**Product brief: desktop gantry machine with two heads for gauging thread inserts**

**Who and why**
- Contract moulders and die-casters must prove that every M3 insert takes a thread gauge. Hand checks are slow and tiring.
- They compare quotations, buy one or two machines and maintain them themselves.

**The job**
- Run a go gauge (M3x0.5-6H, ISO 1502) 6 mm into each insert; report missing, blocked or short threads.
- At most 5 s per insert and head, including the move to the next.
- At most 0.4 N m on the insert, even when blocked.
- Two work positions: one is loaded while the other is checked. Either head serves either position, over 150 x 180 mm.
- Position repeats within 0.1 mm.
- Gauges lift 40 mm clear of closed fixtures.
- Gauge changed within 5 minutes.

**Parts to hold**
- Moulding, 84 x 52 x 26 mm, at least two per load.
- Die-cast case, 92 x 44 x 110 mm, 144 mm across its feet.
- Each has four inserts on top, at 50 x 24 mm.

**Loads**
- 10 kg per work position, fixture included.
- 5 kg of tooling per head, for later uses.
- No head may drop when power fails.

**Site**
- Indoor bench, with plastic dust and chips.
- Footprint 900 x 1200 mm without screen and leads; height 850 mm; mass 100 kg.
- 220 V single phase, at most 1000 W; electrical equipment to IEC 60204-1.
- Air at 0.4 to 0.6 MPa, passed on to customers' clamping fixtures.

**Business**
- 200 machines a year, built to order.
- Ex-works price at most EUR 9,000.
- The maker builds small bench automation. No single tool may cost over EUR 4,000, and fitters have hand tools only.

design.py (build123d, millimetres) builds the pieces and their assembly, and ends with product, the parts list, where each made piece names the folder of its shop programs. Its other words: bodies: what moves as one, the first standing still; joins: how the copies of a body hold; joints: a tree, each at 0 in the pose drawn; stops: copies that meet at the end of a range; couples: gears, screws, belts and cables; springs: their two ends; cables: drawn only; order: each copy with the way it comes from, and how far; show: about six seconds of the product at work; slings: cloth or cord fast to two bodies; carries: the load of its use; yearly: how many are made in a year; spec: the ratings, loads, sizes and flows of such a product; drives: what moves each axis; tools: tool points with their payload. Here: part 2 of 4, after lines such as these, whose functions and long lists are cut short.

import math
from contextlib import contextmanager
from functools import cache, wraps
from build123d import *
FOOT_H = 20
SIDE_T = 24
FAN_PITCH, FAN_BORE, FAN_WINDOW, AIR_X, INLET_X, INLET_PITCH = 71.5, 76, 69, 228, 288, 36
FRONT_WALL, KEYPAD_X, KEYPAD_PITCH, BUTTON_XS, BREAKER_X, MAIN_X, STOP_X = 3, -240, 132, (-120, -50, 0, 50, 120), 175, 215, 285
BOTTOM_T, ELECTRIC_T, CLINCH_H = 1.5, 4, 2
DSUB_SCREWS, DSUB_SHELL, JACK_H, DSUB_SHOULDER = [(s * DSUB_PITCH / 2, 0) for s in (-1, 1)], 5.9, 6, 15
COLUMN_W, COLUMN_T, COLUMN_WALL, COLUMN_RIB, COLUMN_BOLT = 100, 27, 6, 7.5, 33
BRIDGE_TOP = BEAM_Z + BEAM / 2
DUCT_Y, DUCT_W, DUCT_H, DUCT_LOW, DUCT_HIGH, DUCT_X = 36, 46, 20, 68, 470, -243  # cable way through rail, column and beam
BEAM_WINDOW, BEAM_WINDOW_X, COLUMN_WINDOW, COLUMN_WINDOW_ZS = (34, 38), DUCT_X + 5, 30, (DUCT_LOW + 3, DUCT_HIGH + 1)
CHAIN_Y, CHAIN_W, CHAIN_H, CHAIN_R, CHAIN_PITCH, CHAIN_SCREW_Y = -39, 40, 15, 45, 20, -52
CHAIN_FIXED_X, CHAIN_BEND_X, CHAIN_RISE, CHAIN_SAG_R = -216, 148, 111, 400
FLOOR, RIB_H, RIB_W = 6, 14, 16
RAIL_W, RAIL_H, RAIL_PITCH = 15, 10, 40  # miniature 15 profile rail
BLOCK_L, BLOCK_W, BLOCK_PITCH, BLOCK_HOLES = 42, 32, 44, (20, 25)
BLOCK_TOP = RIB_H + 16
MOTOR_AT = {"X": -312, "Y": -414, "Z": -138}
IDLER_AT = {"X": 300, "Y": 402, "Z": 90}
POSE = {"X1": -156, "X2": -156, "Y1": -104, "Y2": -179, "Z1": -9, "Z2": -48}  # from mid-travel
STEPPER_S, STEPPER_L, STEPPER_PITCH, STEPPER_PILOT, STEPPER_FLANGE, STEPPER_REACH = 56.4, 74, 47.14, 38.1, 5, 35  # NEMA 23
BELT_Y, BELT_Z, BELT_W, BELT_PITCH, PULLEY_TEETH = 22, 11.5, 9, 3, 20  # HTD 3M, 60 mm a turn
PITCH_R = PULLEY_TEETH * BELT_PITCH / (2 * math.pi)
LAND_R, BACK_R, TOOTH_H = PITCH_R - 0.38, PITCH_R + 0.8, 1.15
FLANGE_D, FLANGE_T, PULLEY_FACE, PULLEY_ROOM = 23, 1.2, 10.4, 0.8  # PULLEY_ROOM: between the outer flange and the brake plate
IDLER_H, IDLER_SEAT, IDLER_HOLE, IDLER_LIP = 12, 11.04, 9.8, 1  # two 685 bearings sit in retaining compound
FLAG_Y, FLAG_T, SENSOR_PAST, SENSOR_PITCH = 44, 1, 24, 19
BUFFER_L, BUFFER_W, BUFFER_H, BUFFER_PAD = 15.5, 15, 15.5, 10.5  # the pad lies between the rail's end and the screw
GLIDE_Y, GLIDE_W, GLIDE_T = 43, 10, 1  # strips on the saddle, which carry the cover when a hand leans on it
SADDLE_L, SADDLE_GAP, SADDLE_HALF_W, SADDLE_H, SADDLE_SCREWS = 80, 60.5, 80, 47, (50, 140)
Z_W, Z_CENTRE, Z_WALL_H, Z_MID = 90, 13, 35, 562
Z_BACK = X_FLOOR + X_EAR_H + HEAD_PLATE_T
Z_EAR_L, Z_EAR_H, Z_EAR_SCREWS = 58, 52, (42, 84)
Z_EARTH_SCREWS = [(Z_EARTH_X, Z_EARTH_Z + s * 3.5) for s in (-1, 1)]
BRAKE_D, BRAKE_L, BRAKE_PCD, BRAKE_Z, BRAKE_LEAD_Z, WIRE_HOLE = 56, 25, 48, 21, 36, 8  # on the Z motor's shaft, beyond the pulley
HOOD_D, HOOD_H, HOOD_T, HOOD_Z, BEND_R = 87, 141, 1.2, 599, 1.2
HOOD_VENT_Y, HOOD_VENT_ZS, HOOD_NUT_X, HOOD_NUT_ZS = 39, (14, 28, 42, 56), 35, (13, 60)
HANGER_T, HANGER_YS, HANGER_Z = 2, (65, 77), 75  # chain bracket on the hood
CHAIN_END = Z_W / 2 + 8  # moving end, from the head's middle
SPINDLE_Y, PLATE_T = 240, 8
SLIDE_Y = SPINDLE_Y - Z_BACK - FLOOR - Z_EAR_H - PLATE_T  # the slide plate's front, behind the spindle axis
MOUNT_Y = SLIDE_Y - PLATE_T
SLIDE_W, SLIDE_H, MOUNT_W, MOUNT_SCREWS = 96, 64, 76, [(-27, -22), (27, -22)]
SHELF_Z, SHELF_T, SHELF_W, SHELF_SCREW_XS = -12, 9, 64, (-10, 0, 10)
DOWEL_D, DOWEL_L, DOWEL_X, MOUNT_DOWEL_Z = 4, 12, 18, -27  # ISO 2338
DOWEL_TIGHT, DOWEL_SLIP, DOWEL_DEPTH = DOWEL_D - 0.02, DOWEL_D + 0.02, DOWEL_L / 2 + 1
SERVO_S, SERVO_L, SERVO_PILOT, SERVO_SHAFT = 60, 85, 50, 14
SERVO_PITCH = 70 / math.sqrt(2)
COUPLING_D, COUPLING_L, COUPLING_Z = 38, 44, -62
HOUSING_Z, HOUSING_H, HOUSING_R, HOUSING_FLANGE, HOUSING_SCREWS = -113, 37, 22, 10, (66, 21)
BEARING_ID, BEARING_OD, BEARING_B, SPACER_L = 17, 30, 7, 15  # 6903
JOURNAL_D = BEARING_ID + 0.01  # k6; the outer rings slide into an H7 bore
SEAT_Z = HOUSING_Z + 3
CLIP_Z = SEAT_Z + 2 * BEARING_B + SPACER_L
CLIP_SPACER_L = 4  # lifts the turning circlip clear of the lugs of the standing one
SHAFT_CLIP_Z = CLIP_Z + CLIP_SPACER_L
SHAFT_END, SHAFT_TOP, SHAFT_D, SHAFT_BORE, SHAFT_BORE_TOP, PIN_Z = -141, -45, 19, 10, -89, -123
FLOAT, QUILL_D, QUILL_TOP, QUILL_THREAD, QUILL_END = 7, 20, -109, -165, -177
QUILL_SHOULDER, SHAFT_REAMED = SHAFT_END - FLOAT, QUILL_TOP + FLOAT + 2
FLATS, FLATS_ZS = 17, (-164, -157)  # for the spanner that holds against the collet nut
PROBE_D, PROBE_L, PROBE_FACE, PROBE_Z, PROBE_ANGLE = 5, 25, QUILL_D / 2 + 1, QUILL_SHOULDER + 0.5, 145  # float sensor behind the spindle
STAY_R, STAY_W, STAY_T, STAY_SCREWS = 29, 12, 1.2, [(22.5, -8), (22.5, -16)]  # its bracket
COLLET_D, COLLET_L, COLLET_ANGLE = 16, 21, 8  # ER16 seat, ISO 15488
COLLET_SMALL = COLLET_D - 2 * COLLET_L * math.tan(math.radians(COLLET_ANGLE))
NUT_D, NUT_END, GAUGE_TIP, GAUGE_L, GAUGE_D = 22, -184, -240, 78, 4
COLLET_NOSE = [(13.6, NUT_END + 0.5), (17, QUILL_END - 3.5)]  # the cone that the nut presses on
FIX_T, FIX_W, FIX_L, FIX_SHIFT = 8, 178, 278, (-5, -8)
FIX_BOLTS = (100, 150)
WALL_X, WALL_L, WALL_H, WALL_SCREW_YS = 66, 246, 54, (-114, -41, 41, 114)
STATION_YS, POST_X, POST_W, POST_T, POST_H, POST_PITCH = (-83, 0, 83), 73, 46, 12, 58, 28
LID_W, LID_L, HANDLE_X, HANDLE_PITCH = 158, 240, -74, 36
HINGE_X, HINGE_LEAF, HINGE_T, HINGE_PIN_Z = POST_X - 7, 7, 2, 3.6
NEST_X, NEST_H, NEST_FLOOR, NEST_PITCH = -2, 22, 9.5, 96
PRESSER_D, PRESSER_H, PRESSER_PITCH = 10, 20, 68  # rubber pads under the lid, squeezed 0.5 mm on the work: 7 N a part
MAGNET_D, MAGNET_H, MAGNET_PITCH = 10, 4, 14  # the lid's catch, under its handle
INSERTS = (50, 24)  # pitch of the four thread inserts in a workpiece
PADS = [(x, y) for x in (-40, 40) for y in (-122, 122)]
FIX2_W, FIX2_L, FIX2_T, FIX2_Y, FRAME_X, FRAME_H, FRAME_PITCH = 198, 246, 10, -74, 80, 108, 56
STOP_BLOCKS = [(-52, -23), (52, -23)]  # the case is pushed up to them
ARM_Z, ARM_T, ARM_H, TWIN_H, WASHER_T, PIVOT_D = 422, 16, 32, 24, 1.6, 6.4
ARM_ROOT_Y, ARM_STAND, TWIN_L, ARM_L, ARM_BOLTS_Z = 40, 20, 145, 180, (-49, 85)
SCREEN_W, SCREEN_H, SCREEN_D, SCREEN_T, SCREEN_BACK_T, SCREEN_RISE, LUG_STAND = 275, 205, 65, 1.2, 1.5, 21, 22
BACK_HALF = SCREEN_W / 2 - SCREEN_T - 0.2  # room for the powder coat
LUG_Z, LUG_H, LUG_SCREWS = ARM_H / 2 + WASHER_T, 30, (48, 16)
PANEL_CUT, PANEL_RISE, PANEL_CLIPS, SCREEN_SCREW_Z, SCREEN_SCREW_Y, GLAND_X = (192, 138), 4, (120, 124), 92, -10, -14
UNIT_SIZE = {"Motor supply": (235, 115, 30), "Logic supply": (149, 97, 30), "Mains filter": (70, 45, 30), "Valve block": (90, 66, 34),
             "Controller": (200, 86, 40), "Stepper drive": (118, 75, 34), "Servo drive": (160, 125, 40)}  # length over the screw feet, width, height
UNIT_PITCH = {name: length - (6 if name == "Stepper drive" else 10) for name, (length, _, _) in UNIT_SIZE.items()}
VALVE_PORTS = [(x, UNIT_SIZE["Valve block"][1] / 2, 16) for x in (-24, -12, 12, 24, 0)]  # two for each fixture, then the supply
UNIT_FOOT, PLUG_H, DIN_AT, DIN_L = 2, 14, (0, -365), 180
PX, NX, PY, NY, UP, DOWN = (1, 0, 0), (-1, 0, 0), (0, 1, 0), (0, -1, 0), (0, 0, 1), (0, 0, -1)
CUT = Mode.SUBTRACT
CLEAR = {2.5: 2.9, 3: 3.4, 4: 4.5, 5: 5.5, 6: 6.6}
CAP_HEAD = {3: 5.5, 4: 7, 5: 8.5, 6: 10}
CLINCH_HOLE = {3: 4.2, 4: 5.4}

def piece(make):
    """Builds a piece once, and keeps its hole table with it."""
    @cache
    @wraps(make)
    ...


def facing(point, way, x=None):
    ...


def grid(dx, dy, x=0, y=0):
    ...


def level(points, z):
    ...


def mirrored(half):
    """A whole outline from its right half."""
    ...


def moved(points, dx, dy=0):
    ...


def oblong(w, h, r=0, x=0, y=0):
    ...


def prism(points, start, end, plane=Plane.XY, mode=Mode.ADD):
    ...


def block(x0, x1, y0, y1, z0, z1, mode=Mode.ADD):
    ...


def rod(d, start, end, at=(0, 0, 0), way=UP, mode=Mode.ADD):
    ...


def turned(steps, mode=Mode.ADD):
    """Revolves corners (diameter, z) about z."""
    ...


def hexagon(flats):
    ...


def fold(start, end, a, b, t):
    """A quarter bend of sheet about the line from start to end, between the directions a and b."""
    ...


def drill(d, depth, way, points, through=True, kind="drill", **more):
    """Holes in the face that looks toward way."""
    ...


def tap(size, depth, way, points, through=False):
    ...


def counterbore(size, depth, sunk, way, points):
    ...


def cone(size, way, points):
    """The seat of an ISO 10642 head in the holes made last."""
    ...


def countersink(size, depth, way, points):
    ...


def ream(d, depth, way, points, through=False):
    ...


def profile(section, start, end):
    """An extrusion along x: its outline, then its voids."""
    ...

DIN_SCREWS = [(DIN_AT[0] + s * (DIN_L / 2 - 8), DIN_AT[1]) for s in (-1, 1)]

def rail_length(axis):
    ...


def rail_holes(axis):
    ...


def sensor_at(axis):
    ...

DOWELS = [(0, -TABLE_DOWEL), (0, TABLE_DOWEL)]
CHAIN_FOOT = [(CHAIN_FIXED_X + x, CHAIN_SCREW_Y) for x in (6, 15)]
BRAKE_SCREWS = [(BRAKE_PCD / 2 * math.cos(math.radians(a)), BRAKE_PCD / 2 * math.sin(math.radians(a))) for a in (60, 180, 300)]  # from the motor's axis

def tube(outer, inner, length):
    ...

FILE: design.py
@piece
def make_hood():
    """y runs back from the Z body; top and sides are folded from the back wall."""
    t, half, bend = HOOD_T, Z_W / 2, HOOD_T + BEND_R
    x, y, z = half - bend, HOOD_D - bend, HOOD_H - bend
    with BuildPart() as hood:
        block(-x, x, HOOD_D - t, HOOD_D, 0, z)
        fold((-x, y, z), (x, y, z), PY, UP, t)
        block(-x, x, 0.5, y, HOOD_H - t, HOOD_H)
        block(t + 0.3 - half, half - t - 0.3, 0.5, y - 2, HOOD_H - t, HOOD_H)
        for s in (-1, 1):
            fold((s * x, y, 0), (s * x, y, z), PY, (s, 0, 0), t)
            block(s * (half - t), s * half, bend, y, 0, z)
            block(s * (half - t), s * half, 0.5, y - 2, 70, HOOD_H)
            fold((s * x, bend, 0), (s * x, bend, 68), NY, (s, 0, 0), t)  # screw flanges
            block(s * 29, s * x, 0, t, 0, 68)
        rod(7, 0, t, (FLAG_Y - Z_CENTRE, 0, Z_MID - sensor_at("Z") - HOOD_Z), PY, CUT)  # notch for the sensor's lead
        with BuildSketch(Plane.YZ):
            with Locations(*[(HOOD_VENT_Y, h) for h in HOOD_VENT_ZS]):
                SlotOverall(42, 6)
        extrude(amount=half, both=True, mode=CUT)
        with BuildSketch(Plane.XZ.offset(-HOOD_D)):
            SlotOverall(56, 24, rotation=90)
        extrude(amount=t, mode=CUT)
        drill(CLINCH_HOLE[3], t, NY, [(s * HOOD_NUT_X, 0, h) for s in (-1, 1) for h in HOOD_NUT_ZS])
        drill(CLINCH_HOLE[3], t, PX, [(half, v, HANGER_Z) for v in HANGER_YS])
    return hood.part


HANGER_TOP = BRIDGE_TOP + CHAIN_RISE - HOOD_Z
CHAIN_HEAD = [(CHAIN_END + x, Z_BACK + CHAIN_SCREW_Y) for x in (6, 15)]


@piece
def make_chain_bracket():
    x, z, y0, y1 = Z_W / 2 + HANGER_T + BEND_R, HANGER_TOP + BEND_R, HANGER_YS[0] - 6, HOOD_D + 1
    with BuildPart() as bracket:
        block(x, CHAIN_END + 22, y0, y1, HANGER_TOP - HANGER_T, HANGER_TOP)
        fold((x, y0, z), (x, y1, z), NX, DOWN, HANGER_T)
        block(Z_W / 2, Z_W / 2 + HANGER_T, y0, y1, z, HANGER_Z + 5)
        drill(CLEAR[3], HANGER_T, NX, [(Z_W / 2, y, HANGER_Z) for y in HANGER_YS])
        drill(CLEAR[3], HANGER_T, UP, level(CHAIN_HEAD, HANGER_TOP))
    return bracket.part


# ---------------------------------------------------------------- spindles
HOUSING_BOLTS = grid(*HOUSING_SCREWS, 0, HOUSING_Z + HOUSING_H / 2)
MOUNT_DOWELS, HOUSING_DOWELS = (mirrored([(DOWEL_X, z)]) for z in (MOUNT_DOWEL_Z, HOUSING_Z + HOUSING_H / 2))
SHELF_DOWELS = mirrored([(DOWEL_X, MOUNT_Y + PLATE_T / 2)])


def upright(points, y):
    return [(x, y, z) for x, z in points]


@piece
def make_slide_plate():
    with BuildPart() as plate:
        prism(oblong(SLIDE_W, SLIDE_H, 1), -SLIDE_Y - PLATE_T, -SLIDE_Y, Plane.XZ)
        counterbore(4, PLATE_T, 4.2, NY, upright(grid(*Z_EAR_SCREWS[::-1]), SLIDE_Y))
        tap(5, PLATE_T, NY, upright(MOUNT_SCREWS, SLIDE_Y), True)
        ream(DOWEL_TIGHT, PLATE_T, NY, upright(MOUNT_DOWELS, SLIDE_Y), True)
    return plate.part


@piece
def make_spindle_plate():
    with BuildPart() as plate:
        prism(oblong(MOUNT_W, SHELF_Z - HOUSING_Z, 1, 0, (SHELF_Z + HOUSING_Z) / 2), -SLIDE_Y, -MOUNT_Y, Plane.XZ)
        counterbore(5, PLATE_T, 5.2, NY, upright(MOUNT_SCREWS, MOUNT_Y))
        tap(5, PLATE_T, NY, upright(HOUSING_BOLTS, MOUNT_Y), True)
        tap(4, 9, UP, [(x, MOUNT_Y + PLATE_T / 2, SHELF_Z) for x in SHELF_SCREW_XS])
        tap(3, PLATE_T, NY, upright(mirrored([(HOUSING_SCREWS[0] / 2, -72)]), MOUNT_Y), True)  # spare holes
        ream(DOWEL_SLIP, PLATE_T, NY, upright(MOUNT_DOWELS, MOUNT_Y), True)
        ream(DOWEL_TIGHT, PLATE_T, NY, upright(HOUSING_DOWELS, MOUNT_Y), True)
        ream(DOWEL_TIGHT, DOWEL_DEPTH, UP, level(SHELF_DOWELS, SHELF_Z))
    return plate.part


@piece
def make_motor_shelf():
    half, top = SHELF_W / 2, SHELF_Z + SHELF_T
    with BuildPart() as shelf:
        prism(mirrored([(half - 5, -half), (half, 5 - half), (half, SLIDE_Y)]), SHELF_Z, top)
        rod(SERVO_PILOT + 0.05, SHELF_Z, top, mode=CUT)  # 60 mm servo flange
        tap(5, SHELF_T, UP, level(grid(SERVO_PITCH, SERVO_PITCH), top), True)
        drill(CLEAR[4], SHELF_T, UP, [(x, MOUNT_Y + PLATE_T / 2, top) for x in SHELF_SCREW_XS])
        ream(DOWEL_SLIP, SHELF_T, UP, level(SHELF_DOWELS, top), True)
    return shelf.part


CLIP_GROOVE_D, CLIP_GROOVE_W = 31.4, 1.3  # DIN 472, 30 mm bore


@piece
def make_spindle_housing():
    top, neck = HOUSING_Z + HOUSING_H, MOUNT_Y - HOUSING_FLANGE
    with BuildPart() as housing:
        prism(mirrored([(HOUSING_R, 0), (HOUSING_R, neck, 6.5), (MOUNT_W / 2, neck, 1), (MOUNT_W / 2, MOUNT_Y)]), HOUSING_Z, top)
        rod(2 * HOUSING_R, HOUSING_Z, top)
        rod(BEARING_OD - 3, HOUSING_Z, top, mode=CUT)
        drill(BEARING_OD, top - SEAT_Z, UP, [(0, 0, top)], False, "bore")
        drill(CLIP_GROOVE_D, CLIP_GROOVE_W, UP, [(0, 0, CLIP_Z + CLIP_GROOVE_W)], False, "groove")
        drill(CLEAR[5], HOUSING_FLANGE, PY, upright(HOUSING_BOLTS, MOUNT_Y))
        ream(DOWEL_SLIP, DOWEL_DEPTH, PY, upright(HOUSING_DOWELS, MOUNT_Y))
        tap(3, 6, DOWN, [Vector(x, y, HOUSING_Z).rotate(Axis.Z, PROBE_ANGLE) for x, y in STAY_SCREWS])
    return housing.part


@piece
def make_sensor_bracket():  # x points away from the spindle
    half, x, z = STAY_W / 2, STAY_R - BEND_R, HOUSING_Z - STAY_T - BEND_R
    with BuildPart() as bracket:
        prism([(18, -21, 1), (x - 0.8, -21, 1), (x - 0.8, -half), (x, -half), (x, half), (18, half, 1)], HOUSING_Z - STAY_T, HOUSING_Z)
        fold((x, -half, z), (x, half, z), PX, UP, STAY_T)
        block(STAY_R, STAY_R + STAY_T, -half, half, PROBE_Z - half, z)
        drill(PROBE_D + 0.2, STAY_T, NX, [(STAY_R, 0, PROBE_Z)])
        drill(CLEAR[3], STAY_T, UP, level(STAY_SCREWS, HOUSING_Z))
    return bracket.part


SHAFT_GROOVE_D, SHAFT_GROOVE_W, RING_GROOVE_D, RING_GROOVE_W = 16.2, 1.1, 16.6, 2  # DIN 471, 17 mm shaft; a stretched O-ring keeps the pin in
PIN_L, RING_BORE = 16, 16
CENTRE_DEPTH = 2.5


def centre_hole(z):
    return [(2 * CENTRE_DEPTH * math.tan(math.radians(30)), z), (0, z - CENTRE_DEPTH)]


@piece
def make_spindle_shaft():
    with BuildPart() as shaft:
        turned([(SHAFT_BORE + 1, SHAFT_END), (SHAFT_D - 1, SHAFT_END), (SHAFT_D, SHAFT_END + 0.5), (SHAFT_D, SEAT_Z), (JOURNAL_D, SEAT_Z), (JOURNAL_D, SHAFT_TOP - 0.5),
                (BEARING_ID - 1, SHAFT_TOP), *centre_hole(SHAFT_TOP), (0, SHAFT_BORE_TOP), (SHAFT_BORE - 0.2, SHAFT_BORE_TOP), (SHAFT_BORE - 0.2, SHAFT_REAMED),
                (SHAFT_BORE, SHAFT_REAMED), (SHAFT_BORE, SHAFT_END + 0.5)])
        for d, z, w in ((SHAFT_GROOVE_D, SHAFT_CLIP_Z, SHAFT_GROOVE_W), (RING_GROOVE_D, PIN_Z - RING_GROOVE_W / 2, RING_GROOVE_W)):
            turned([(d, z), (SHAFT_D, z), (SHAFT_D, z + w), (d, z + w)], CUT)
        drill(2.98, SHAFT_D, PX, [(SHAFT_D / 2, 0, PIN_Z)], kind="ream")  # press fit for an ISO 2338 pin
    return shaft.part


QUILL_STEM, QUILL_SLOT, NUT_THREAD = SHAFT_BORE - 0.06, 3.1, 19  # the play lets the gauge find the thread


@piece
def make_quill():
    with BuildPart() as quill:
        turned([(COLLET_D, QUILL_END), (NUT_THREAD - 1.2, QUILL_END), (NUT_THREAD, QUILL_END + 0.6), (NUT_THREAD, QUILL_THREAD - 2), (17.5, QUILL_THREAD - 2), (17.5, QUILL_THREAD),
                (QUILL_D, QUILL_THREAD), (QUILL_D, QUILL_SHOULDER - 1), (QUILL_D - 2, QUILL_SHOULDER), (QUILL_STEM, QUILL_SHOULDER), (QUILL_STEM, QUILL_TOP - 0.5),
                (QUILL_STEM - 1, QUILL_TOP), *centre_hole(QUILL_TOP), (0, QUILL_END + COLLET_L + 2), (10, QUILL_END + COLLET_L + 2), (10, QUILL_END + COLLET_L), (COLLET_SMALL, QUILL_END + COLLET_L)])
        with BuildSketch(Plane.YZ):  # the cross pin drives through this slot
            with Locations((0, PIN_Z - FLOAT / 2)):
                SlotCenterToCenter(FLOAT, QUILL_SLOT, rotation=90)
        extrude(amount=SHAFT_BORE, both=True, mode=CUT)
        for s in (-1, 1):
            block(s * FLATS / 2, s * QUILL_D, -QUILL_D, QUILL_D, *FLATS_ZS, CUT)
    return quill.part


INNER_SPACER, CLIP_SPACER, OUTER_SPACER, FLOAT_SPRING = (20.5, 17.1), (20, 17.1), (29.9, 26.5), (8.6, 7.2)  # outside and bore


@piece
def make_inner_spacer():
    return tube(*INNER_SPACER, SPACER_L)


@piece
def make_clip_spacer():
    return tube(*CLIP_SPACER, CLIP_SPACER_L)


@piece
def make_outer_spacer():
    return tube(*OUTER_SPACER, SPACER_L)


@piece
def make_float_spring():
    return tube(*FLOAT_SPRING, SHAFT_BORE_TOP - QUILL_TOP)


# ---------------------------------------------------------------- fixtures
WALL_SCREWS = [(s * WALL_X, y) for s in (-1, 1) for y in WALL_SCREW_YS]
POST_SCREWS = [(x, y + s * POST_PITCH / 2) for x, y in [(POST_X, y) for y in STATION_YS] + [(-POST_X, 0)] for s in (-1, 1)]
NEST_SCREWS = [(NEST_X + s * NEST_PITCH / 2, y) for y in STATION_YS for s in (-1, 1)]
PAD_SCREWS = [(x + s * 14, y) for x, y in PADS for s in (-1, 1)]
PRESSERS = [(NEST_X + s * PRESSER_PITCH / 2, y) for y in STATION_YS for s in (-1, 1)]
MAGNETS = [(0, s * MAGNET_PITCH / 2) for s in (-1, 1)]
POST_WINDOW, POST_SIDE_SCREWS = oblong(22, 26, 5.5, 0, 30), [(POST_T / 2, s * 17, 30) for s in (-1, 1)]


@piece
def make_fixture_base():
    with BuildPart() as base:
        prism(oblong(FIX_W, FIX_L, 8, *FIX_SHIFT), 0, FIX_T)
        drill(CLEAR[5], FIX_T, UP, level(grid(*FIX_BOLTS), FIX_T))
        drill(6.1, FIX_T, UP, level(DOWELS, FIX_T))
    return base.part


@piece
def make_fixture_sole():
    with BuildPart() as sole:
        prism(oblong(FIX_W - 6, FIX_L - 14, 3, *FIX_SHIFT), 0, FIX_T)
        prism(oblong(76, 224, 10), 0, FIX_T, mode=CUT)
        counterbore(5, FIX_T, 3, UP, level(grid(*FIX_BOLTS), FIX_T))
        counterbore(4, FIX_T, 4.2, DOWN, level(WALL_SCREWS, 0))
    return sole.part


@piece
def make_fixture_wall():
    with BuildPart() as wall:
        with BuildSketch(Plane.YZ):
            Rectangle(WALL_L, WALL_H, align=(Align.CENTER, Align.MIN))
            with Locations((-78, 35), (-4, 35)):
                RectangleRounded(46, 20, 4.5, mode=CUT)
            with Locations((74, 33)):
                RectangleRounded(50, 24, 4.5, mode=CUT)
        extrude(amount=FIX_T / 2 + 1, both=True)
        tap(4, 10, UP, [(0, y, WALL_H) for y in WALL_SCREW_YS])
        tap(4, 10, DOWN, [(0, y, 0) for y in WALL_SCREW_YS])
    return wall.part


@piece
def make_fixture_shelf():
    with BuildPart() as shelf:
        prism(oblong(FIX_W, FIX_L - 4, 8, *FIX_SHIFT), 0, FIX_T)
        counterbore(4, FIX_T, 4.2, UP, level(WALL_SCREWS, FIX_T))
        counterbore(4, FIX_T, 4.2, DOWN, level(POST_SCREWS, 0))
        tap(4, FIX_T, UP, level(NEST_SCREWS + PAD_SCREWS, FIX_T), True)
    return shelf.part


def window_post(width, thick, height, window, pitch, top_thread=None):
    prism(oblong(width, height, 0, 0, height / 2), -thick / 2, thick / 2, Plane.YZ)
    prism(window, -thick / 2, thick / 2, Plane.YZ, CUT)
    tap(4, 10, DOWN, [(0, s * pitch / 2, 0) for s in (-1, 1)])
    if top_thread:
        tap(top_thread, 2.5 * top_thread + 1, UP, [(0, s * pitch / 2, height) for s in (-1, 1)])


@piece
def make_hinge_post():
    with BuildPart() as post:
        window_post(POST_W, POST_T, POST_H, POST_WINDOW, POST_PITCH, 3)
    return post.part


@piece
def make_middle_post():
    with BuildPart() as post:
        window_post(POST_W, POST_T, POST_H, POST_WINDOW, POST_PITCH, 3)
        tap(3, POST_T, PX, POST_SIDE_SCREWS, True)
    return post.part


@piece
def make_lid_rest():
    top = POST_H - FIX_T
    with BuildPart() as post:
        window_post(POST_W, POST_T, top, oblong(22, 20, 5.5, 0, 24), POST_PITCH)
        tap(4, 11, UP, level(MAGNETS, top))  # two steel screw heads are the magnets' keepers
        cone(4, UP, level(MAGNETS, top))
    return post.part


HINGE_SCREW_YS = [y + s * POST_PITCH / 2 for y in STATION_YS for s in (-1, 1)]


@piece
def make_fixture_lid():
    with BuildPart() as lid:
        prism(oblong(LID_W, LID_L, 8, HINGE_X - 1 - LID_W / 2), -FIX_T, 0)
        drill(10, FIX_T, UP, [(*p, 0) for y in STATION_YS for p in grid(*INSERTS, NEST_X, y)])  # the gauge passes here
        tap(3, FIX_T, UP, [(HINGE_X - HINGE_LEAF, y, 0) for y in HINGE_SCREW_YS], True)
        counterbore(3, FIX_T, 3.5, DOWN, [(HANDLE_X, s * HANDLE_PITCH / 2, -FIX_T) for s in (-1, 1)])
        drill(CLEAR[4], FIX_T, UP, level(PRESSERS, 0))
        drill(MAGNET_D + 0.1, MAGNET_H, DOWN, level(moved(MAGNETS, -POST_X), -FIX_T), False, "counterbore")
    return lid.part


@piece
def make_lid_handle():
    with BuildPart() as handle:
        prism(oblong(10, 50, 2), 0, 14)
        tap(3, 9, DOWN, [(0, s * HANDLE_PITCH / 2, 0) for s in (-1, 1)])
    return handle.part


@piece
def make_nest():
    with BuildPart() as nest:
        prism(oblong(112, 56, 6), 0, NEST_H)
        prism(oblong(78.4, 44.4, 6.2), NEST_FLOOR, NEST_H, mode=CUT)
        block(-14, 14, -28, 28, NEST_FLOOR, NEST_H, CUT)  # finger gap
        counterbore(4, NEST_H, NEST_H - FIX_T, UP, [(s * NEST_PITCH / 2, 0, NEST_H) for s in (-1, 1)])
    return nest.part


@piece
def make_locating_pad():
    with BuildPart() as pad:
        prism(oblong(48, 20, 4), 0, FIX_T)
        counterbore(4, FIX_T, 4, UP, [(s * 14, 0, FIX_T) for s in (-1, 1)])
    return pad.part


FIX2_BOLTS = grid(100, 50, 0, 50)
FIX2_SOLE_SCREWS = mirrored([(18, -32), (62, 32)])
FRAME_SCREWS = grid(2 * FRAME_X, FRAME_PITCH)
STOP_SCREWS = [(x + s * 10, y) for x, y in STOP_BLOCKS for s in (-1, 1)]
CASE_Y, CASE_SINK, CASE_H = 12, 4, 110
PLUNGER_D, PLUNGER_BALL, PLUNGERS = 8, 6.5, mirrored([(38, CASE_Y)])
CASE_GAP = FRAME_H + CASE_SINK - CASE_H


@piece
def make_tall_fixture_base():
    with BuildPart() as base:
        prism(oblong(FIX2_W, FIX2_L, 4), 0, FIX2_T)
        counterbore(5, FIX2_T, 5.2, UP, level(FIX2_BOLTS, FIX2_T))
        drill(6.1, FIX2_T, UP, level(DOWELS, FIX2_T))
        tap(4, FIX2_T, UP, level(moved(FIX2_SOLE_SCREWS, 0, FIX2_Y), FIX2_T), True)
    return base.part


@piece
def make_tall_fixture_sole():
    with BuildPart() as sole:
        prism(oblong(FIX2_W - 12, 90, 3), 0, FIX2_T)
        # The pocket is open toward the operator, with a flared mouth
        prism(mirrored([(46.1, CASE_Y - 22.4, 4.5), (46.1, 35), (49, 45)]), FIX2_T - CASE_SINK, FIX2_T, mode=CUT)
        counterbore(4, FIX2_T, 6.2, UP, level(FIX2_SOLE_SCREWS, FIX2_T))
        counterbore(4, FIX2_T, 6.2, DOWN, level(FRAME_SCREWS, 0))
        tap(4, FIX2_T, UP, level(STOP_SCREWS, FIX2_T), True)
    return sole.part


@piece
def make_window_frame():
    with BuildPart() as frame:
        window_post(76, FIX2_T, FRAME_H, oblong(54, 58, 6, 0, 60), FRAME_PITCH, 4)
    return frame.part


@piece
def make_stop_block():
    with BuildPart() as stop:
        prism(oblong(40, 26, 4), 0, 14)
        counterbore(4, 14, 10.2, UP, [(s * 10, 0, 14) for s in (-1, 1)])
    return stop.part


@piece
def make_guide_plate():
    with BuildPart() as plate:
        prism(oblong(2 * FRAME_X + 14, 82, 6), 0, FIX_T)
        drill(10, FIX_T, UP, level(grid(*INSERTS, 0, CASE_Y), FIX_T))
        drill(PLUNGER_D + 0.1, FIX_T, UP, level(PLUNGERS, FIX_T))
        counterbore(4, FIX_T, 4.2, UP, level(FRAME_SCREWS, FIX_T))
    return plate.part


# ---------------------------------------------------------------- screen and arm
@piece
def make_arm_bracket():
    low, high = ARM_BOLTS_Z
    with BuildPart() as bracket:
        prism(mirrored([(12, low - 9, 8), (22, -10, 20), (22, 30, 20), (12, high + 9, 8)]), 0, 6, Plane.YZ)
        prism(oblong(ARM_T, ARM_H, 1), 6, ARM_STAND + ARM_T / 2, Plane.YZ)
        drill(CLEAR[5], 6, PX, [(6, 0, z) for z in ARM_BOLTS_Z])
        drill(PIVOT_D, ARM_H, UP, [(ARM_STAND, 0, ARM_H / 2)])
    return bracket.part


def link(length, height):
    with BuildSketch() as bar:
        with Locations((length / 2, 0)):
            SlotCenterToCenter(length, ARM_T)
    extrude(bar.sketch, amount=height)
    return [(0, 0, height), (length, 0, height)]


@piece
def make_upper_link():
    with BuildPart() as bar:
        eyes = link(TWIN_L, TWIN_H)
        drill(PIVOT_D, TWIN_H, UP, eyes)
        drill(11, 7, UP, eyes, False, "counterbore")
    return bar.part


@piece
def make_lower_link():
    with BuildPart() as bar:
        tap(6, 14, UP, link(TWIN_L, TWIN_H))
    return bar.part


@piece
def make_outer_link():
    with BuildPart() as bar:
        drill(PIVOT_D, ARM_H, UP, link(ARM_L, ARM_H))
    return bar.part

@piece
def make_screen_lug():
    with BuildPart() as lug:
        prism(mirrored([(30, -LUG_STAND), (30, 7 - LUG_STAND, 1), (ARM_T / 2, 7 - LUG_STAND, 6.5), (ARM_T / 2, 0)]), 0, LUG_H)
        rod(ARM_T, 0, LUG_H)
        tap(6, 14, DOWN, [(0, 0, 0)])
        drill(CLEAR[4], 7, NY, upright(grid(*LUG_SCREWS, 0, LUG_H / 2), -LUG_STAND))
    return lug.part


@piece
def make_screen_box():
    """The open back lies at y = 0; four walls are folded from the front."""
    t, w, h, bend = SCREEN_T, SCREEN_W / 2, SCREEN_H / 2, SCREEN_T + BEND_R
    x, y, z = w - bend, bend - SCREEN_D, h - bend
    with BuildPart() as box:
        block(-x, x, -SCREEN_D, t - SCREEN_D, -z, z)
        for s in (-1, 1):
            fold((s * x, y, -z), (s * x, y, z), NY, (s, 0, 0), t)
            block(s * (w - t), s * w, y, 0, -z, z)
            block(s * (w - t), s * w, y + 2, 0, -h, h)
            fold((-x, y, s * z), (x, y, s * z), NY, (0, 0, s), t)
            block(-x, x, y, 0, s * (h - t), s * h)
            block(t + 0.3 - w, w - t - 0.3, y + 2, 0, s * (h - t), s * h)
        prism(oblong(*PANEL_CUT, 1, 0, PANEL_RISE), SCREEN_D - t, SCREEN_D, Plane.XZ, CUT)  # 7-inch panel
        for s in (-1, 1):
            drill(CLEAR[3], t, (s, 0, 0), [(s * w, SCREEN_SCREW_Y, k * SCREEN_SCREW_Z) for k in (-1, 1)])
        drill(12.2, t, DOWN, [(GLAND_X, -20, -h)])
    return box.part


LUG_BOLTS = grid(*LUG_SCREWS, 0, LUG_Z + LUG_H / 2 - SCREEN_RISE)


@piece
def make_screen_back():
    t, w, z = SCREEN_BACK_T, BACK_HALF, SCREEN_H / 2 - SCREEN_T - 0.3
    x, y = w - t - BEND_R, -t - BEND_R
    with BuildPart() as back:
        block(-x, x, -t, 0, -z, z)
        for s in (-1, 1):
            fold((s * x, y, -z), (s * x, y, z), PY, (s, 0, 0), t)
            block(s * (w - t), s * w, -17, y, -z, z)
            drill(CLINCH_HOLE[3], t, (s, 0, 0), [(s * w, SCREEN_SCREW_Y, k * SCREEN_SCREW_Z) for k in (-1, 1)])
        drill(CLINCH_HOLE[4], t, PY, upright(LUG_BOLTS, 0))
    return back.part


# ---------------------------------------------------------------- bought parts
@cache
def make_screw(name):
    standard, thread = name.split()
    d, length = map(float, thread[1:].split("x"))
    with BuildPart() as screw:
        tip = [(0, -length), (0.77 * d, -length), (d, 0.12 * d - length)]
        if standard == "ISO4762":
            top, key, head = d, 0.8 * d, [(d, 0), (CAP_HEAD[d], 0), (CAP_HEAD[d], 0.9 * d), (0.9 * CAP_HEAD[d], d)]
        elif standard == "ISO7380":
            top, key, head = 0.55 * d, 0.62 * d, [(d, 0), (1.9 * d, 0), (1.9 * d, 0.08 * d), (1.55 * d, 0.33 * d), (0.8 * d, 0.55 * d)]
        elif standard == "ISO10642":
            top, key, head = 0, 0.62 * d, [(d, -0.62 * d), (2.24 * d, 0)]
        else:
            top, key, head = 0, 0.5 * d, [(d, 0)]
        turned(tip + head + [(0, top)])
        prism(hexagon(key), top - 0.4 * d, top, mode=CUT)
    return screw.part


@cache
def make_ring(outer, inner, length):
    return tube(outer, inner, length)


@cache
def make_outer_ring(outer, inner, width):
    """A ball bearing's outer ring, with its shields set back."""
    race = outer - (outer - inner) * 0.45
    with BuildPart() as ring:
        turned([(outer, 0), (outer, width), (race, width), (race, width - 0.3), (inner, width - 0.3), (inner, 0.3), (race, 0.3), (race, 0)])
    return ring.part


@cache
def make_clinch_nut(size):
    d, h = {3: (6.3, 1.5), 4: (7.9, CLINCH_H)}[size]
    with BuildPart() as nut:
        turned([(size, -0.9), (CLINCH_HOLE[size], -0.9), (CLINCH_HOLE[size], 0), (d, 0), (d, h), (size, h)])
    return nut.part


@cache
def make_lock_nut(size):
    with BuildPart() as nut:
        prism(hexagon(CAP_HEAD[size]), 0, 0.8 * size)
        rod(CAP_HEAD[size] - 0.6, 0, size + 1)
        rod(size, 0, size + 1, mode=CUT)
    return nut.part


@cache
def make_panel_nut(size):
    with BuildPart() as nut:
        prism(hexagon(size + 3), 0, 3)
        rod(size, 0, 3, mode=CUT)
    return nut.part


def rail_section(play):
    w = RAIL_W / 2 + play
    return mirrored([(w, 0), (w, 4.5), (w - 1.2, 5.8), (w - 1.2, 6.8), (w, 8), (w, RAIL_H + play)])


@cache
def make_guide_rail(axis):
    with BuildPart() as rail:
        profile([rail_section(0)], -rail_length(axis) / 2, rail_length(axis) / 2)
        with Locations(*level(rail_holes(axis), RAIL_H)):
            CounterBoreHole(1.75, 3, 4.5)
    return rail.part


@piece
def make_guide_block():
    top = BLOCK_TOP - RIB_H
    with BuildPart() as slider:
        block(-13.5, 13.5, -BLOCK_W / 2, BLOCK_W / 2, 4, top)
        block(-BLOCK_L / 2, BLOCK_L / 2, 0.5 - BLOCK_W / 2, BLOCK_W / 2 - 0.5, 4, top - 0.6)  # end caps with wipers
        prism(rail_section(0.05), -BLOCK_L, BLOCK_L, Plane.YZ, CUT)
        tap(3, 4, UP, level(grid(*BLOCK_HOLES), top))
    return slider.part


STEPPER_SOCKETS = [(STEPPER_S / 2 + 6, y, -40) for y in (-9, 9)]  # windings, encoder


@piece
def make_stepper():
    half = STEPPER_S / 2
    with BuildPart() as motor:
        prism(oblong(STEPPER_S, STEPPER_S, 4), -STEPPER_L, 0)
        for x, y in grid(STEPPER_S, STEPPER_S):
            prism(oblong(19, 19, 4.5, x, y), -STEPPER_L, -STEPPER_FLANGE, mode=CUT)
        block(-half, half, -half, half, -56.5, -56, CUT)  # seam of the encoder cap
        rod(STEPPER_S - 4, -56.5, -56)
        rod(STEPPER_PILOT, 0, 1.6)
        rod(8.1, -STEPPER_L + 6, 1.6, mode=CUT)
        rod(26.5, -46, -10, mode=CUT)
        for x, y, z in STEPPER_SOCKETS:
            block(half, x, y - 7, y + 7, z - 5, z + 5)
        drill(5.1, STEPPER_FLANGE, UP, level(grid(STEPPER_PITCH, STEPPER_PITCH), 0))
    return motor.part


@piece
def make_stepper_shaft():
    with BuildPart() as shaft:
        turned([(0, 7 - STEPPER_L), (8, 7 - STEPPER_L), (8, -45), (26, -45), (26, -11), (8, -11), (8, STEPPER_REACH - 0.5), (7, STEPPER_REACH), (0, STEPPER_REACH)])
        block(3.5, 5, -4, 4, 4, STEPPER_REACH, CUT)
    return shaft.part


@piece
def make_z_brake():  # springs close it when its coil has no current
    with BuildPart() as brake:
        turned([(15, 0), (BRAKE_D, 0), (BRAKE_D, 2), (15, 2)])  # friction flange
        turned([(15, 5.2), (BRAKE_D, 5.2), (BRAKE_D, BRAKE_L - 0.5), (BRAKE_D - 1, BRAKE_L), (15, BRAKE_L)])  # armature and coil
        for x, y in BRAKE_SCREWS:
            rod(5.5, 2, 5.2, (x, y, 0))  # sleeves, which the screws draw up on
        drill(3.2, BRAKE_L, UP, level(BRAKE_SCREWS, BRAKE_L))
    return brake.part


@piece
def make_z_brake_disc():
    with BuildPart() as disc:
        turned([(8, 0.5), (14, 0.5), (14, 2.2), (40, 2.2), (40, 5), (14, 5), (14, 8), (8, 8)])
        block(3.5, 5, -3, 3, 0.5, 8)  # bears on the shaft's flat
    return disc.part


HUB_END, SET_SCREW_Z = -13.9, -10.1  # from the belt's middle


def pulley_teeth():
    with BuildSketch() as rim:
        Circle(LAND_R)
        with PolarLocations(LAND_R, PULLEY_TEETH, 180 / PULLEY_TEETH):
            Rectangle(2.56, 1.95, mode=CUT)
    return rim.sketch


@piece
def make_pulley():
    half, out = PULLEY_FACE / 2, PULLEY_FACE / 2 + FLANGE_T
    with BuildPart() as pulley:
        extrude(pulley_teeth(), amount=half, both=True)
        for s in (-1, 1):
            rod(FLANGE_D, s * half, s * out)
        rod(16, HUB_END, -out)
        rod(8, HUB_END, out, mode=CUT)
        tap(4, 5, PX, [(8, 0, SET_SCREW_Z)], True)
        tap(4, 5, PY, [(0, 8, SET_SCREW_Z)], True)
    return pulley.part


@piece
def make_idler():
    with BuildPart() as wheel:
        extrude(pulley_teeth(), amount=IDLER_H)
        for z in (0, IDLER_H - IDLER_LIP):
            rod(FLANGE_D, z, z + IDLER_LIP)
        turned([(0, 0), (IDLER_SEAT + 0.6, 0), (IDLER_SEAT, 0.3), (IDLER_SEAT, IDLER_H - IDLER_LIP), (IDLER_HOLE, IDLER_H - IDLER_LIP), (IDLER_HOLE, IDLER_H), (0, IDLER_H)], CUT)
    return wheel.part


@cache
def make_belt(axis):
    """Round the motor pulley at the origin and the idler on x."""
    span, wrap = IDLER_AT[axis] - MOTOR_AT[axis], math.pi * PITCH_R

    def along(s, r):
        lap, s = divmod(s, span + wrap)
        turn = max(s - span, 0) / PITCH_R
        x, y = min(s, span) + r * math.sin(turn), r * math.cos(turn)
        return (span - x, -y) if lap else (x, y)

    tooth = ((-0.92, LAND_R), (-0.6, LAND_R - TOOTH_H), (0.6, LAND_R - TOOTH_H), (0.92, LAND_R))
    teeth = [along((k + 0.5) * BELT_PITCH + s, r) for k in range(2 * span // BELT_PITCH + PULLEY_TEETH) for s, r in tooth]
    with BuildSketch() as back:
        with Locations((span / 2, 0)):
            SlotCenterToCenter(span, 2 * BACK_R)
    with BuildPart() as belt:
        extrude(Face(back.wire(), [Wire.make_polygon(teeth)]), amount=BELT_W, dir=UP, clean=False)
    return belt.part


@piece
def make_buffer():
    with BuildPart() as buffer:
        block(BUFFER_PAD - BUFFER_L, BUFFER_PAD, -BUFFER_W / 2, BUFFER_W / 2, 0, BUFFER_H)
        drill(6.4, BUFFER_H, UP, [(0, 0, BUFFER_H)])
    return buffer.part


@piece
def make_glide_strip():
    with BuildPart() as strip:
        prism(oblong(SADDLE_L, GLIDE_W, 2), 0, GLIDE_T)
    return strip.part


@piece
def make_home_sensor():
    with BuildPart() as sensor:
        block(-12.7, 12.7, -3.2, 3.2, 0, 3)
        block(-3.5, 3.5, -6.5, 6.5, 0, 16)
        block(-4, 4, -2.5, 2.5, 6, 16, CUT)
        drill(3.2, 3, UP, [(s * SENSOR_PITCH / 2, 0, 3) for s in (-1, 1)])
    return sensor.part


@piece
def make_earth_block():
    wall, (x, low), (_, high) = Z_CENTRE + 41, *Z_EARTH_SCREWS
    with BuildPart() as terminal:
        block(x - 5, x + 5, wall - 7, wall, low - 3.5, high + 3.5)
        tap(2.5, 7, PY, [(x, wall, low), (x, wall, high)], True)
    return terminal.part


CHAIN_SAG = math.acos((CHAIN_R + CHAIN_SAG_R - CHAIN_RISE) / (CHAIN_SAG_R - CHAIN_R))
CHAIN_RUNS = [(CHAIN_BEND_X - CHAIN_FIXED_X, 0), (CHAIN_R * (math.pi - CHAIN_SAG), CHAIN_R), (CHAIN_SAG_R * CHAIN_SAG, CHAIN_SAG_R),
              (CHAIN_BEND_X - (CHAIN_SAG_R - CHAIN_R) * math.sin(CHAIN_SAG) - POSE["X1"] - CHAIN_END, 0)]  # length and radius


def chain_at(s, inward=0):
    """x, and height over the beam, at the length s along the rear chain."""
    place = Pos(CHAIN_FIXED_X, CHAIN_H / 2)
    for length, r in CHAIN_RUNS:
        part = min(max(s, 0), length)
        place *= Pos(0, r) * Rot(0, 0, math.degrees(part / r)) * Pos(0, -r) if r else Pos(part, 0)
        s -= length
    return tuple((place * Pos(0, inward)).position)[:2]


@piece
def make_cable_chain():
    half, end, length = CHAIN_H / 2, POSE["X1"] + CHAIN_END, sum(run for run, _ in CHAIN_RUNS)
    count = round(length / CHAIN_PITCH)
    pins = [k * length / count for k in range(1, count)]
    cheek = [(0, -half), *[p for s in pins for p in ((s - 0.5, -half), (s, -3), (s + 0.5, -half))], (length, -half),
             (length, half), *[p for s in pins[::-1] for p in ((s + 2, half), (s, 2.5), (s - 2, half))], (0, half)]  # notched where the links fold
    middle = Plane.XZ.offset(-CHAIN_Y)
    with BuildPart() as chain:
        for y in (-CHAIN_W / 2, CHAIN_W / 2 - 2.5):
            prism([chain_at(*p) for p in cheek], y, y + 2.5, middle)
        bars = [oblong(17, 1.6, 0, s + pins[0] / 2, 1.6 - half) for s in pins[:-3]] + [oblong(12, 1.6, 0, s + pins[0] / 2, half - 0.9) for s in pins[:-1]]
        extrude([middle * Face(Wire.make_polygon([chain_at(*p[:2]) for p in bar])) for bar in bars], amount=CHAIN_W / 2 - 2.5, both=True)
        for x, z in ((CHAIN_FIXED_X, 0), (end, CHAIN_RISE)):  # end links
            block(x, x + CHAIN_PITCH, CHAIN_Y + 2.5 - CHAIN_W / 2, CHAIN_Y - 2.5 + CHAIN_W / 2, z, z + 3)
            countersink(3, 3, UP, level(moved(CHAIN_FOOT, x - CHAIN_FIXED_X), z + 3))
    return chain.part


SERVO_SOCKETS = [(-SERVO_S / 2 - 6, 0, 30), (-SERVO_S / 2 - 6, -12, 70)]  # power, encoder


@piece
def make_servo():
    half = SERVO_S / 2
    with BuildPart() as motor:
        prism(mirrored([(half - 4, -half), (half, 4 - half), (half, half - 4), (half - 4, half)]), 0, SERVO_L)
        for x, y in grid(SERVO_S, SERVO_S):
            prism(oblong(21, 21, 5, x, y), 7, SERVO_L, mode=CUT)
        chamfer(motor.edges().group_by(Axis.Z)[-1], 1)
        block(-half, half, -half, half, 54, 54.8, CUT)  # seam of the encoder cap
        rod(SERVO_S - 2, 54, 54.8)
        rod(SERVO_PILOT, -3, 0)
        rod(SERVO_SHAFT + 0.1, -3, 71, mode=CUT)
        rod(27, 14, 43, mode=CUT)
        for x, y, z in SERVO_SOCKETS:
            block(x - 4, -half, y - 6, y + 6, z, z + 14)
        drill(CLEAR[5], 7, UP, level(grid(SERVO_PITCH, SERVO_PITCH), 7))
    return motor.part


@piece
def make_servo_shaft():
    with BuildPart() as shaft:
        turned([(0, -30), (SERVO_SHAFT - 1, -30), (SERVO_SHAFT, -29.5), (SERVO_SHAFT, 15), (26, 15), (26, 42), (SERVO_SHAFT, 42), (SERVO_SHAFT, 70), (0, 70)])
    return shaft.part


COUPLING_SCREWS = [((4, -13, COUPLING_L - 7), PX), ((-13, -4, 7), NY)]


@piece
def make_coupling():
    r = COUPLING_D / 2
    with BuildPart() as coupling:
        turned([(BEARING_ID, 0), (COUPLING_D - 1, 0), (COUPLING_D, 0.5), (COUPLING_D, COUPLING_L - 0.5), (COUPLING_D - 1, COUPLING_L), (SERVO_SHAFT, COUPLING_L),
                (SERVO_SHAFT, COUPLING_L - 14), (BEARING_ID + 1, COUPLING_L - 14), (BEARING_ID + 1, 14), (BEARING_ID, 14)])
        for z, s in ((14, 1), (16.4, -1), (26.8, -1), (29.2, 1)):  # flexing slits
            with Locations(Rot(0, 0, 45)):
                block(-r, r, s * 13, -s * r, z, z + 0.8, CUT)
        block(-0.5, 0.5, -r, 0, COUPLING_L - 14, COUPLING_L, CUT)  # clamping slits
        block(-r, 0, -0.5, 0.5, 0, 14, CUT)
        for at, way in COUPLING_SCREWS:
            rod(7.6, 0, r, at, way, CUT)
            drill(CLEAR[4], 3.5, way, [at])
            tap(4, 9, way, [Vector(at) - Vector(way) * 4.5], True)
    return coupling.part


@piece
def make_collet():
    with BuildPart() as collet:
        turned([(0, NUT_END + 0.5), *COLLET_NOSE, (COLLET_D, QUILL_END), (COLLET_SMALL, QUILL_END + COLLET_L), (0, QUILL_END + COLLET_L)])
        rod(GAUGE_D - 0.02, NUT_END, QUILL_END + COLLET_L, mode=CUT)  # closed by the nut
        with PolarLocations(0, 3):
            block(0, COLLET_D, -0.2, 0.2, NUT_END, QUILL_END + COLLET_L - 4, CUT)
    return collet.part


@piece
def make_collet_nut():
    with BuildPart() as nut:
        turned([(13, NUT_END), (NUT_D - 3, NUT_END), (NUT_D, NUT_END + 2), (NUT_D, QUILL_THREAD - 1), (NUT_THREAD, QUILL_THREAD - 1), (NUT_THREAD, COLLET_NOSE[1][1]),
                *COLLET_NOSE[::-1]])
        with PolarLocations(NUT_D / 2, 6):
            block(-1.8, 1, -1.6, 1.6, NUT_END, NUT_END + 3, CUT)
    return nut.part


@cache
def make_pin(d, length):
    with BuildPart() as pin:
        turned([(0, 0), (0.8 * d, 0), (d, 0.1 * d), (d, length - 0.1 * d), (0.8 * d, length), (0, length)])
    return pin.part


def circlip(groove, edge, lug, gap, thick):
    """A ring from the groove's diameter to its free edge, with two plier lugs that stand lug high from the groove."""
    reach = groove + math.copysign(2 * lug, edge - groove)
    with BuildPart() as clip:
        with BuildSketch():
            Circle(max(groove, reach) / 2)
            Circle(min(groove, reach) / 2, mode=CUT)
            Rectangle(gap + 2 * lug, groove, align=(Align.CENTER, Align.MIN), mode=Mode.INTERSECT)
        extrude(amount=thick)
        turned([(groove, 0), (edge, 0), (edge, thick), (groove, thick)])
        block(-gap / 2, gap / 2, 0, groove, 0, thick, CUT)
        x = (gap + lug) / 2
        drill(1.7, thick, UP, level(mirrored([(x, math.sqrt(((groove + reach) / 4) ** 2 - x ** 2))]), thick))
    return clip.part


@piece
def make_bore_circlip():
    return circlip(CLIP_GROOVE_D, 26, 4.8, 5.5, 1.2)


@piece
def make_shaft_circlip():
    return circlip(SHAFT_GROOVE_D, 20.8, 3.8, 3.3, 1)


@piece
def make_thread_gauge():  # ISO 1502 go plug for M3-6H, pitch diameter 2.681
    with BuildPart() as gauge:
        turned([(0, 0), (2.2, 0), (3, 0.4), (3, 11), (GAUGE_D, 13), (GAUGE_D, GAUGE_L), (0, GAUGE_L)])
    return gauge.part


@piece
def make_float_sensor():  # it sees the quill's body while that is pushed in by 1.5 mm or more
    with BuildPart() as sensor:
        turned([(0, 0), (4.2, 0), (PROBE_D, 0.4), (PROBE_D, PROBE_L), (0, PROBE_L)])
    return sensor.part


@piece
def make_pressure_pad():
    with BuildPart() as pad:
        turned([(0, -PRESSER_H), (PRESSER_D, -PRESSER_H, 1), (PRESSER_D, 0), (0, 0)])
        tap(4, 5, UP, [(0, 0, 0)])
    return pad.part


@piece
def make_magnet():
    with BuildPart() as magnet:
        rod(MAGNET_D, 0, MAGNET_H)
        chamfer(magnet.edges().filter_by(GeomType.CIRCLE), 0.15)
    return magnet.part


@piece
def make_ball_plunger():
    with BuildPart() as sleeve:
        turned([(PLUNGER_BALL, -1), (PLUNGER_D + 1, -1), (PLUNGER_D + 1, 0), (PLUNGER_D, 0), (PLUNGER_D, FIX_T), (0, FIX_T), (0, FIX_T - 0.5), (PLUNGER_BALL, FIX_T - 0.5)])
    return sleeve.part


@piece
def make_plunger_ball():  # the case presses it in by 0.9 of its 1.9 mm: 9 N
    with BuildPart() as ball, Locations((0, 0, PLUNGER_BALL / 2 - CASE_GAP)):
        Sphere(PLUNGER_BALL / 2)
    return ball.part


@piece
def make_pin_ring():
    with BuildPart() as ring:
        Torus(RING_BORE / 2 + 0.75, 0.75)
    return ring.part


def hinge_leaf(side, knuckles):
    with BuildPart() as leaf:
        block(side * 3.2, side * 12, -20, 20, 0, HINGE_T)
        for y0, y1 in knuckles:
            block(0, side * 3.2, y0, y1, 0, HINGE_T)
            rod(6, y0, y1, (0, 0, HINGE_PIN_Z), PY)
        if side > 0:
            rod(3, -20, 20, (0, 0, HINGE_PIN_Z), PY)
        else:
            rod(3.1, -20, 20, (0, 0, HINGE_PIN_Z), PY, CUT)
        drill(CLEAR[3], HINGE_T, UP, [(side * HINGE_LEAF, s * POST_PITCH / 2, HINGE_T) for s in (-1, 1)])
    return leaf.part


@piece
def make_post_leaf():
    return hinge_leaf(1, [(-20, -10.1), (10.1, 20)])


@piece
def make_lid_leaf():
    return hinge_leaf(-1, [(-10, 10)])


@piece
def make_moulded_workpiece():
    with BuildPart() as work:
        prism(oblong(78, 44, 6), 0, 16)
        prism(oblong(84, 52, 8), 16, 21)
        prism(oblong(34, 30, 4), 4, 21, mode=CUT)
        for x, y in grid(*INSERTS):
            rod(11, 21, 26, (x, y, 0))
        drill(3.2, 16, UP, level(grid(*INSERTS), 26))
    return work.part


@piece
def make_cast_workpiece():
    with BuildPart() as work:
        prism(oblong(92, 44, 5), 0, CASE_H)
        fillet(work.edges().group_by(Axis.Z)[-1], 2)
        prism(oblong(86, 38, 3), 0, 92, mode=CUT)
        for s in (-1, 1):  # mounting feet
            prism([(s * 46, CASE_SINK), (s * 72, CASE_SINK), (s * 72, 14, 3), (s * 58, 32, 6), (s * 46, 32)], 6, 16, Plane.XZ)
        drill(3.2, 16, UP, level(grid(*INSERTS), CASE_H))
    return work.part


@piece
def make_fan():
    with BuildPart() as fan:
        prism(oblong(80, 80, 4), 0, 25)
        rod(FAN_BORE, 0, 25, mode=CUT)
        rod(32, 1, 25)
        with PolarLocations(0, 2, 45, 180):
            block(-39, 39, -1.5, 1.5, 22, 25)
        with PolarLocations(25, 7), Locations(Pos(0, 0, 11) * Rot(40, 0, 0)):
            Box(23, 20, 1.2)
        drill(CLEAR[4], 25, DOWN, level(grid(FAN_PITCH, FAN_PITCH), 0))
    return fan.part


@piece
def make_fan_guard():
    reach = FAN_PITCH / math.sqrt(2)
    with BuildPart() as guard:
        with BuildSketch(Plane.XZ):
            with Locations(*[(r, 2) for r in (8, 15.5, 23, 30.5, 38)]):
                Circle(0.8)
        revolve(axis=Axis.Z)
        with PolarLocations(0, 4, 45):
            block(6, reach - 3, -0.8, 0.8, 0, 1.6)
            rod(8.5, 0, 1.6, (reach, 0, 0))
        drill(CLEAR[4], 1.6, UP, level(grid(FAN_PITCH, FAN_PITCH), 1.6))
    return guard.part


def c13_face(play):
    return moved(mirrored([(12 + play, -8 - play), (12 + play, 3), (7, 8 + play)]), 0, 4)


@piece
def make_mains_inlet():
    with BuildPart() as inlet:
        prism(mirrored([(15, -17, 2), (24, 0, 5), (15, 17, 2)]), 0, 3)
        prism(oblong(27.4, 30.4, 3), -22, 0)
        prism(c13_face(0), -13, 3, mode=CUT)
        block(-11, 11, -14, -7, 3, 4)  # fuse drawer
        for x in (-7, 0, 7):
            block(x - 0.4, x + 0.4, 1, 7, -30, -22)
        drill(CLEAR[3], 3, UP, [(s * INLET_PITCH / 2, 0, 3) for s in (-1, 1)])
    return inlet.part


@piece
def make_mains_plug():
    with BuildPart() as plug:
        prism(c13_face(0), -13, 4)
        for z, w, h in ((4, 27, 20), (24, 25, 19), (36, 15, 14)):
            with BuildSketch(Plane.XY.offset(z)), Locations((0, 4)):
                RectangleRounded(w, h, 4)
        loft(ruled=True)
        rod(9, 36, 58, (0, 4, 0))
        for k in range(4):
            rod(13 - k * 0.7, 38 + 5 * k, 41.5 + 5 * k, (0, 4, 0))
    return plug.part


@piece
def make_air_fitting():
    with BuildPart() as fitting:
        turned([(4, -20), (10.5, -20), (10.5, -15), (12, -15), (12, 10), (6, 10), (6, 7), (7, 7), (7, 4), (6, 4), (6, 0), (3, 0), (3, -8), (4, -8)])
        prism(hexagon(15), 0, 3)
        rod(6, 0, 3, mode=CUT)
    return fitting.part


@piece
def make_release_ring():
    with BuildPart() as ring:
        turned([(4.5, 6), (6, 6), (6.8, 7), (6, 7), (6, 10), (9, 10), (9, 11), (12, 11), (12, 12.5), (10, 13.5), (4.5, 13.5)])
    return ring.part


@piece
def make_deck_socket():
    with BuildPart() as socket:
        turned([(0, -12), (9, -12), (9, -8), (12, -8), (12, 0), (16, 0), (16, 2), (12, 2), (12, 9), (9.6, 9), (9.6, 2), (0, 2)])
        with PolarLocations(2.5, 4):
            rod(1, 2, 8)
    return socket.part


@piece
def make_screen_socket():
    with BuildPart() as socket:
        prism(oblong(30.8, 12.5, 1), 0, 1)
        prism(oblong(19.2, 10.8, 3), -9, 0)
        prism(oblong(16.3, 7.9, 2), 1, 1 + DSUB_SHELL)
        drill(CLEAR[3], 1, UP, level(DSUB_SCREWS, 1))
    return socket.part


@piece
def make_screen_plug():
    with BuildPart() as plug:
        prism(mirrored([(16, 1 + JACK_H), (16, DSUB_SHOULDER), (9, DSUB_SHOULDER), (7, 38, 2)]), -8, 8, Plane.XZ)
        prism(oblong(17.7, 9.3, 2.7), 1 + JACK_H - DSUB_SHELL, 1 + JACK_H)
        prism(oblong(16.5, 8.1, 2.1), 1, 1 + JACK_H, mode=CUT)
        drill(CLEAR[3], 8, UP, level(DSUB_SCREWS, DSUB_SHOULDER))
        with Locations(facing((0, 8, 26), PY)):
            Cone(7, 4, 22, align=(Align.CENTER, Align.CENTER, Align.MIN))
    return plug.part


@piece
def make_push_button():
    with BuildPart() as button:
        turned([(0, -32), (17, -32), (17, -14), (19, -14), (19, 0), (22, 0), (22, 1), (19, 2), (15, 2), (15, 1.2), (14, 1.2), (14, 2.4), (0, 2.4)])
    return button.part


@piece
def make_stop_button():
    with BuildPart() as button:
        turned([(0, -42), (20, -42), (20, -14), (22, -14), (22, 0), (30, 0), (30, 8), (24, 10), (24, 17), (40, 17), (40, 26, 4), (0, 30)])
    return button.part


@piece
def make_main_switch():
    with BuildPart() as switch:
        turned([(0, -42), (20, -42), (20, -14), (22, -14), (22, 0), (30, 0), (30, 8), (24, 10), (0, 10)])
        prism(oblong(7, 22, 3), 10, 23)
    return switch.part


@piece
def make_breaker():
    with BuildPart() as breaker:
        prism(oblong(29, 14, 1), -FRONT_WALL - 32, -FRONT_WALL)
        turned([(0, -FRONT_WALL), (12, -FRONT_WALL), (12, 7), (7, 7), (7, 11, 1), (0, 11)])
    return breaker.part


@piece
def make_keypad():
    with BuildPart() as pad:
        prism(oblong(142, 48, 3), 0, 5)
        block(-52, -12, -10, 16, 4.5, 5, CUT)
        with Locations((28, 0, 5)), GridLocations(16, 14, 4, 3):
            Box(12, 9, 1.2)
        rod(16, -12, 0)
        drill(CLEAR[3], 5, UP, [(s * KEYPAD_PITCH / 2, 0, 5) for s in (-1, 1)])
    return pad.part


@piece
def make_foot():
    with BuildPart() as foot:
        turned([(0, -FOOT_H), (34, -FOOT_H, 2), (40, 0), (6, 0), (6, 10), (0, 10)])
    return foot.part


@cache
def make_unit(name):
    """A boxed electrical unit on two screw feet, with a socket for its terminals along the side toward -y."""
    length, width, height = UNIT_SIZE[name]
    x, y = length / 2 - 10, width / 2
    with BuildPart() as unit:
        block(-length / 2, length / 2, -y, y, 0, UNIT_FOOT)
        block(-x, x, -y, y, 0, height)
        block(-x, x, -y, 14 - y, height - PLUG_H + 4, height, CUT)
        block(1 - x, x - 1, 1 - y, 11 - y, height - PLUG_H, height, CUT)
        with Locations((0, 10, height)), GridLocations(8, 1, int(x / 4) - 1, 1):  # fins or vents
            Box(3, width - 32, 8, mode=CUT)
        drill(CLEAR[4], UNIT_FOOT, UP, [(s * UNIT_PITCH[name] / 2, 0, UNIT_FOOT) for s in (-1, 1)])
        if name == "Valve block":
            drill(4, 8, PY, VALVE_PORTS)
    return unit.part


@cache
def make_terminals(name):
    length, width, height = UNIT_SIZE[name]
    x, y = length / 2 - 11, 6 - width / 2
    with BuildPart() as strip:
        block(-x, x, y - 5, y + 5, height - PLUG_H, height)
        with Locations((0, y - 5, height - 4)), GridLocations(5.08, 1, int(x / 2.54), 1):  # release levers
            Box(3, 3, 4, mode=CUT)
    return strip.part


def grommet(width, height, length, snaps=True):
    """Lines a cable window; its barbs catch behind a 3 mm wall."""
    with BuildPart() as liner:
        prism(oblong(width, height, 6), -length, 0)
        if snaps:
            prism(oblong(width + 5, height + 5, 8), 0, 1.5)
            prism(mirrored([(width / 2 - 0.2, -6), (width / 2 + 0.6, -3)]), -3, 3, Plane.XZ)
        prism(oblong(width - 2, height - 2, 5), -length, 1.5, mode=CUT)
    return liner.part


@piece
def make_duct_liner():
    return grommet(DUCT_W, DUCT_H, SIDE_T)


@piece
def make_beam_grommet():
    return grommet(*BEAM_WINDOW, 11)


@piece
def make_column_liner():
    return grommet(COLUMN_WINDOW, DUCT_W, COLUMN_WALL + 1, snaps=False)


@piece
def make_cable_bush():
    with BuildPart() as bush:
        turned([(7, -5), (9.6, -5), (10.6, -3), (10, -3), (10, 0), (13, 0), (13, 1.5), (7, 1.5)])
    return bush.part


@piece
def make_wire_bush():
    with BuildPart() as bush:
        turned(moved([(-2, -FLOOR - 2), (-0.4, -FLOOR - 2), (0.6, -FLOOR), (0, -FLOOR), (0, 0), (2.5, 0), (2.5, 1), (-2, 1)], WIRE_HOLE))
    return bush.part


@piece
def make_din_rail():  # EN 60715, 35 x 7.5
    with BuildPart() as rail:
        profile([mirrored([(13.5, 0), (13.5, 6.5), (17.5, 6.5), (17.5, 7.5), (12.5, 7.5), (12.5, 1)])], -DIN_L / 2, DIN_L / 2)
        drill(CLEAR[4], 1, UP, level(moved(DIN_SCREWS, -DIN_AT[0], -DIN_AT[1]), 1))
    return rail.part


DIN_UNITS = {"Contactor": (15, 45, 76), "Safety relay": (-26.5, 35, 75), "Terminal row": (-66, 42, 46)}  # place, width, height
CONTACTOR_PITCH = 46  # to the second contactor, in series with the first
DIN_SHOULDER = 40
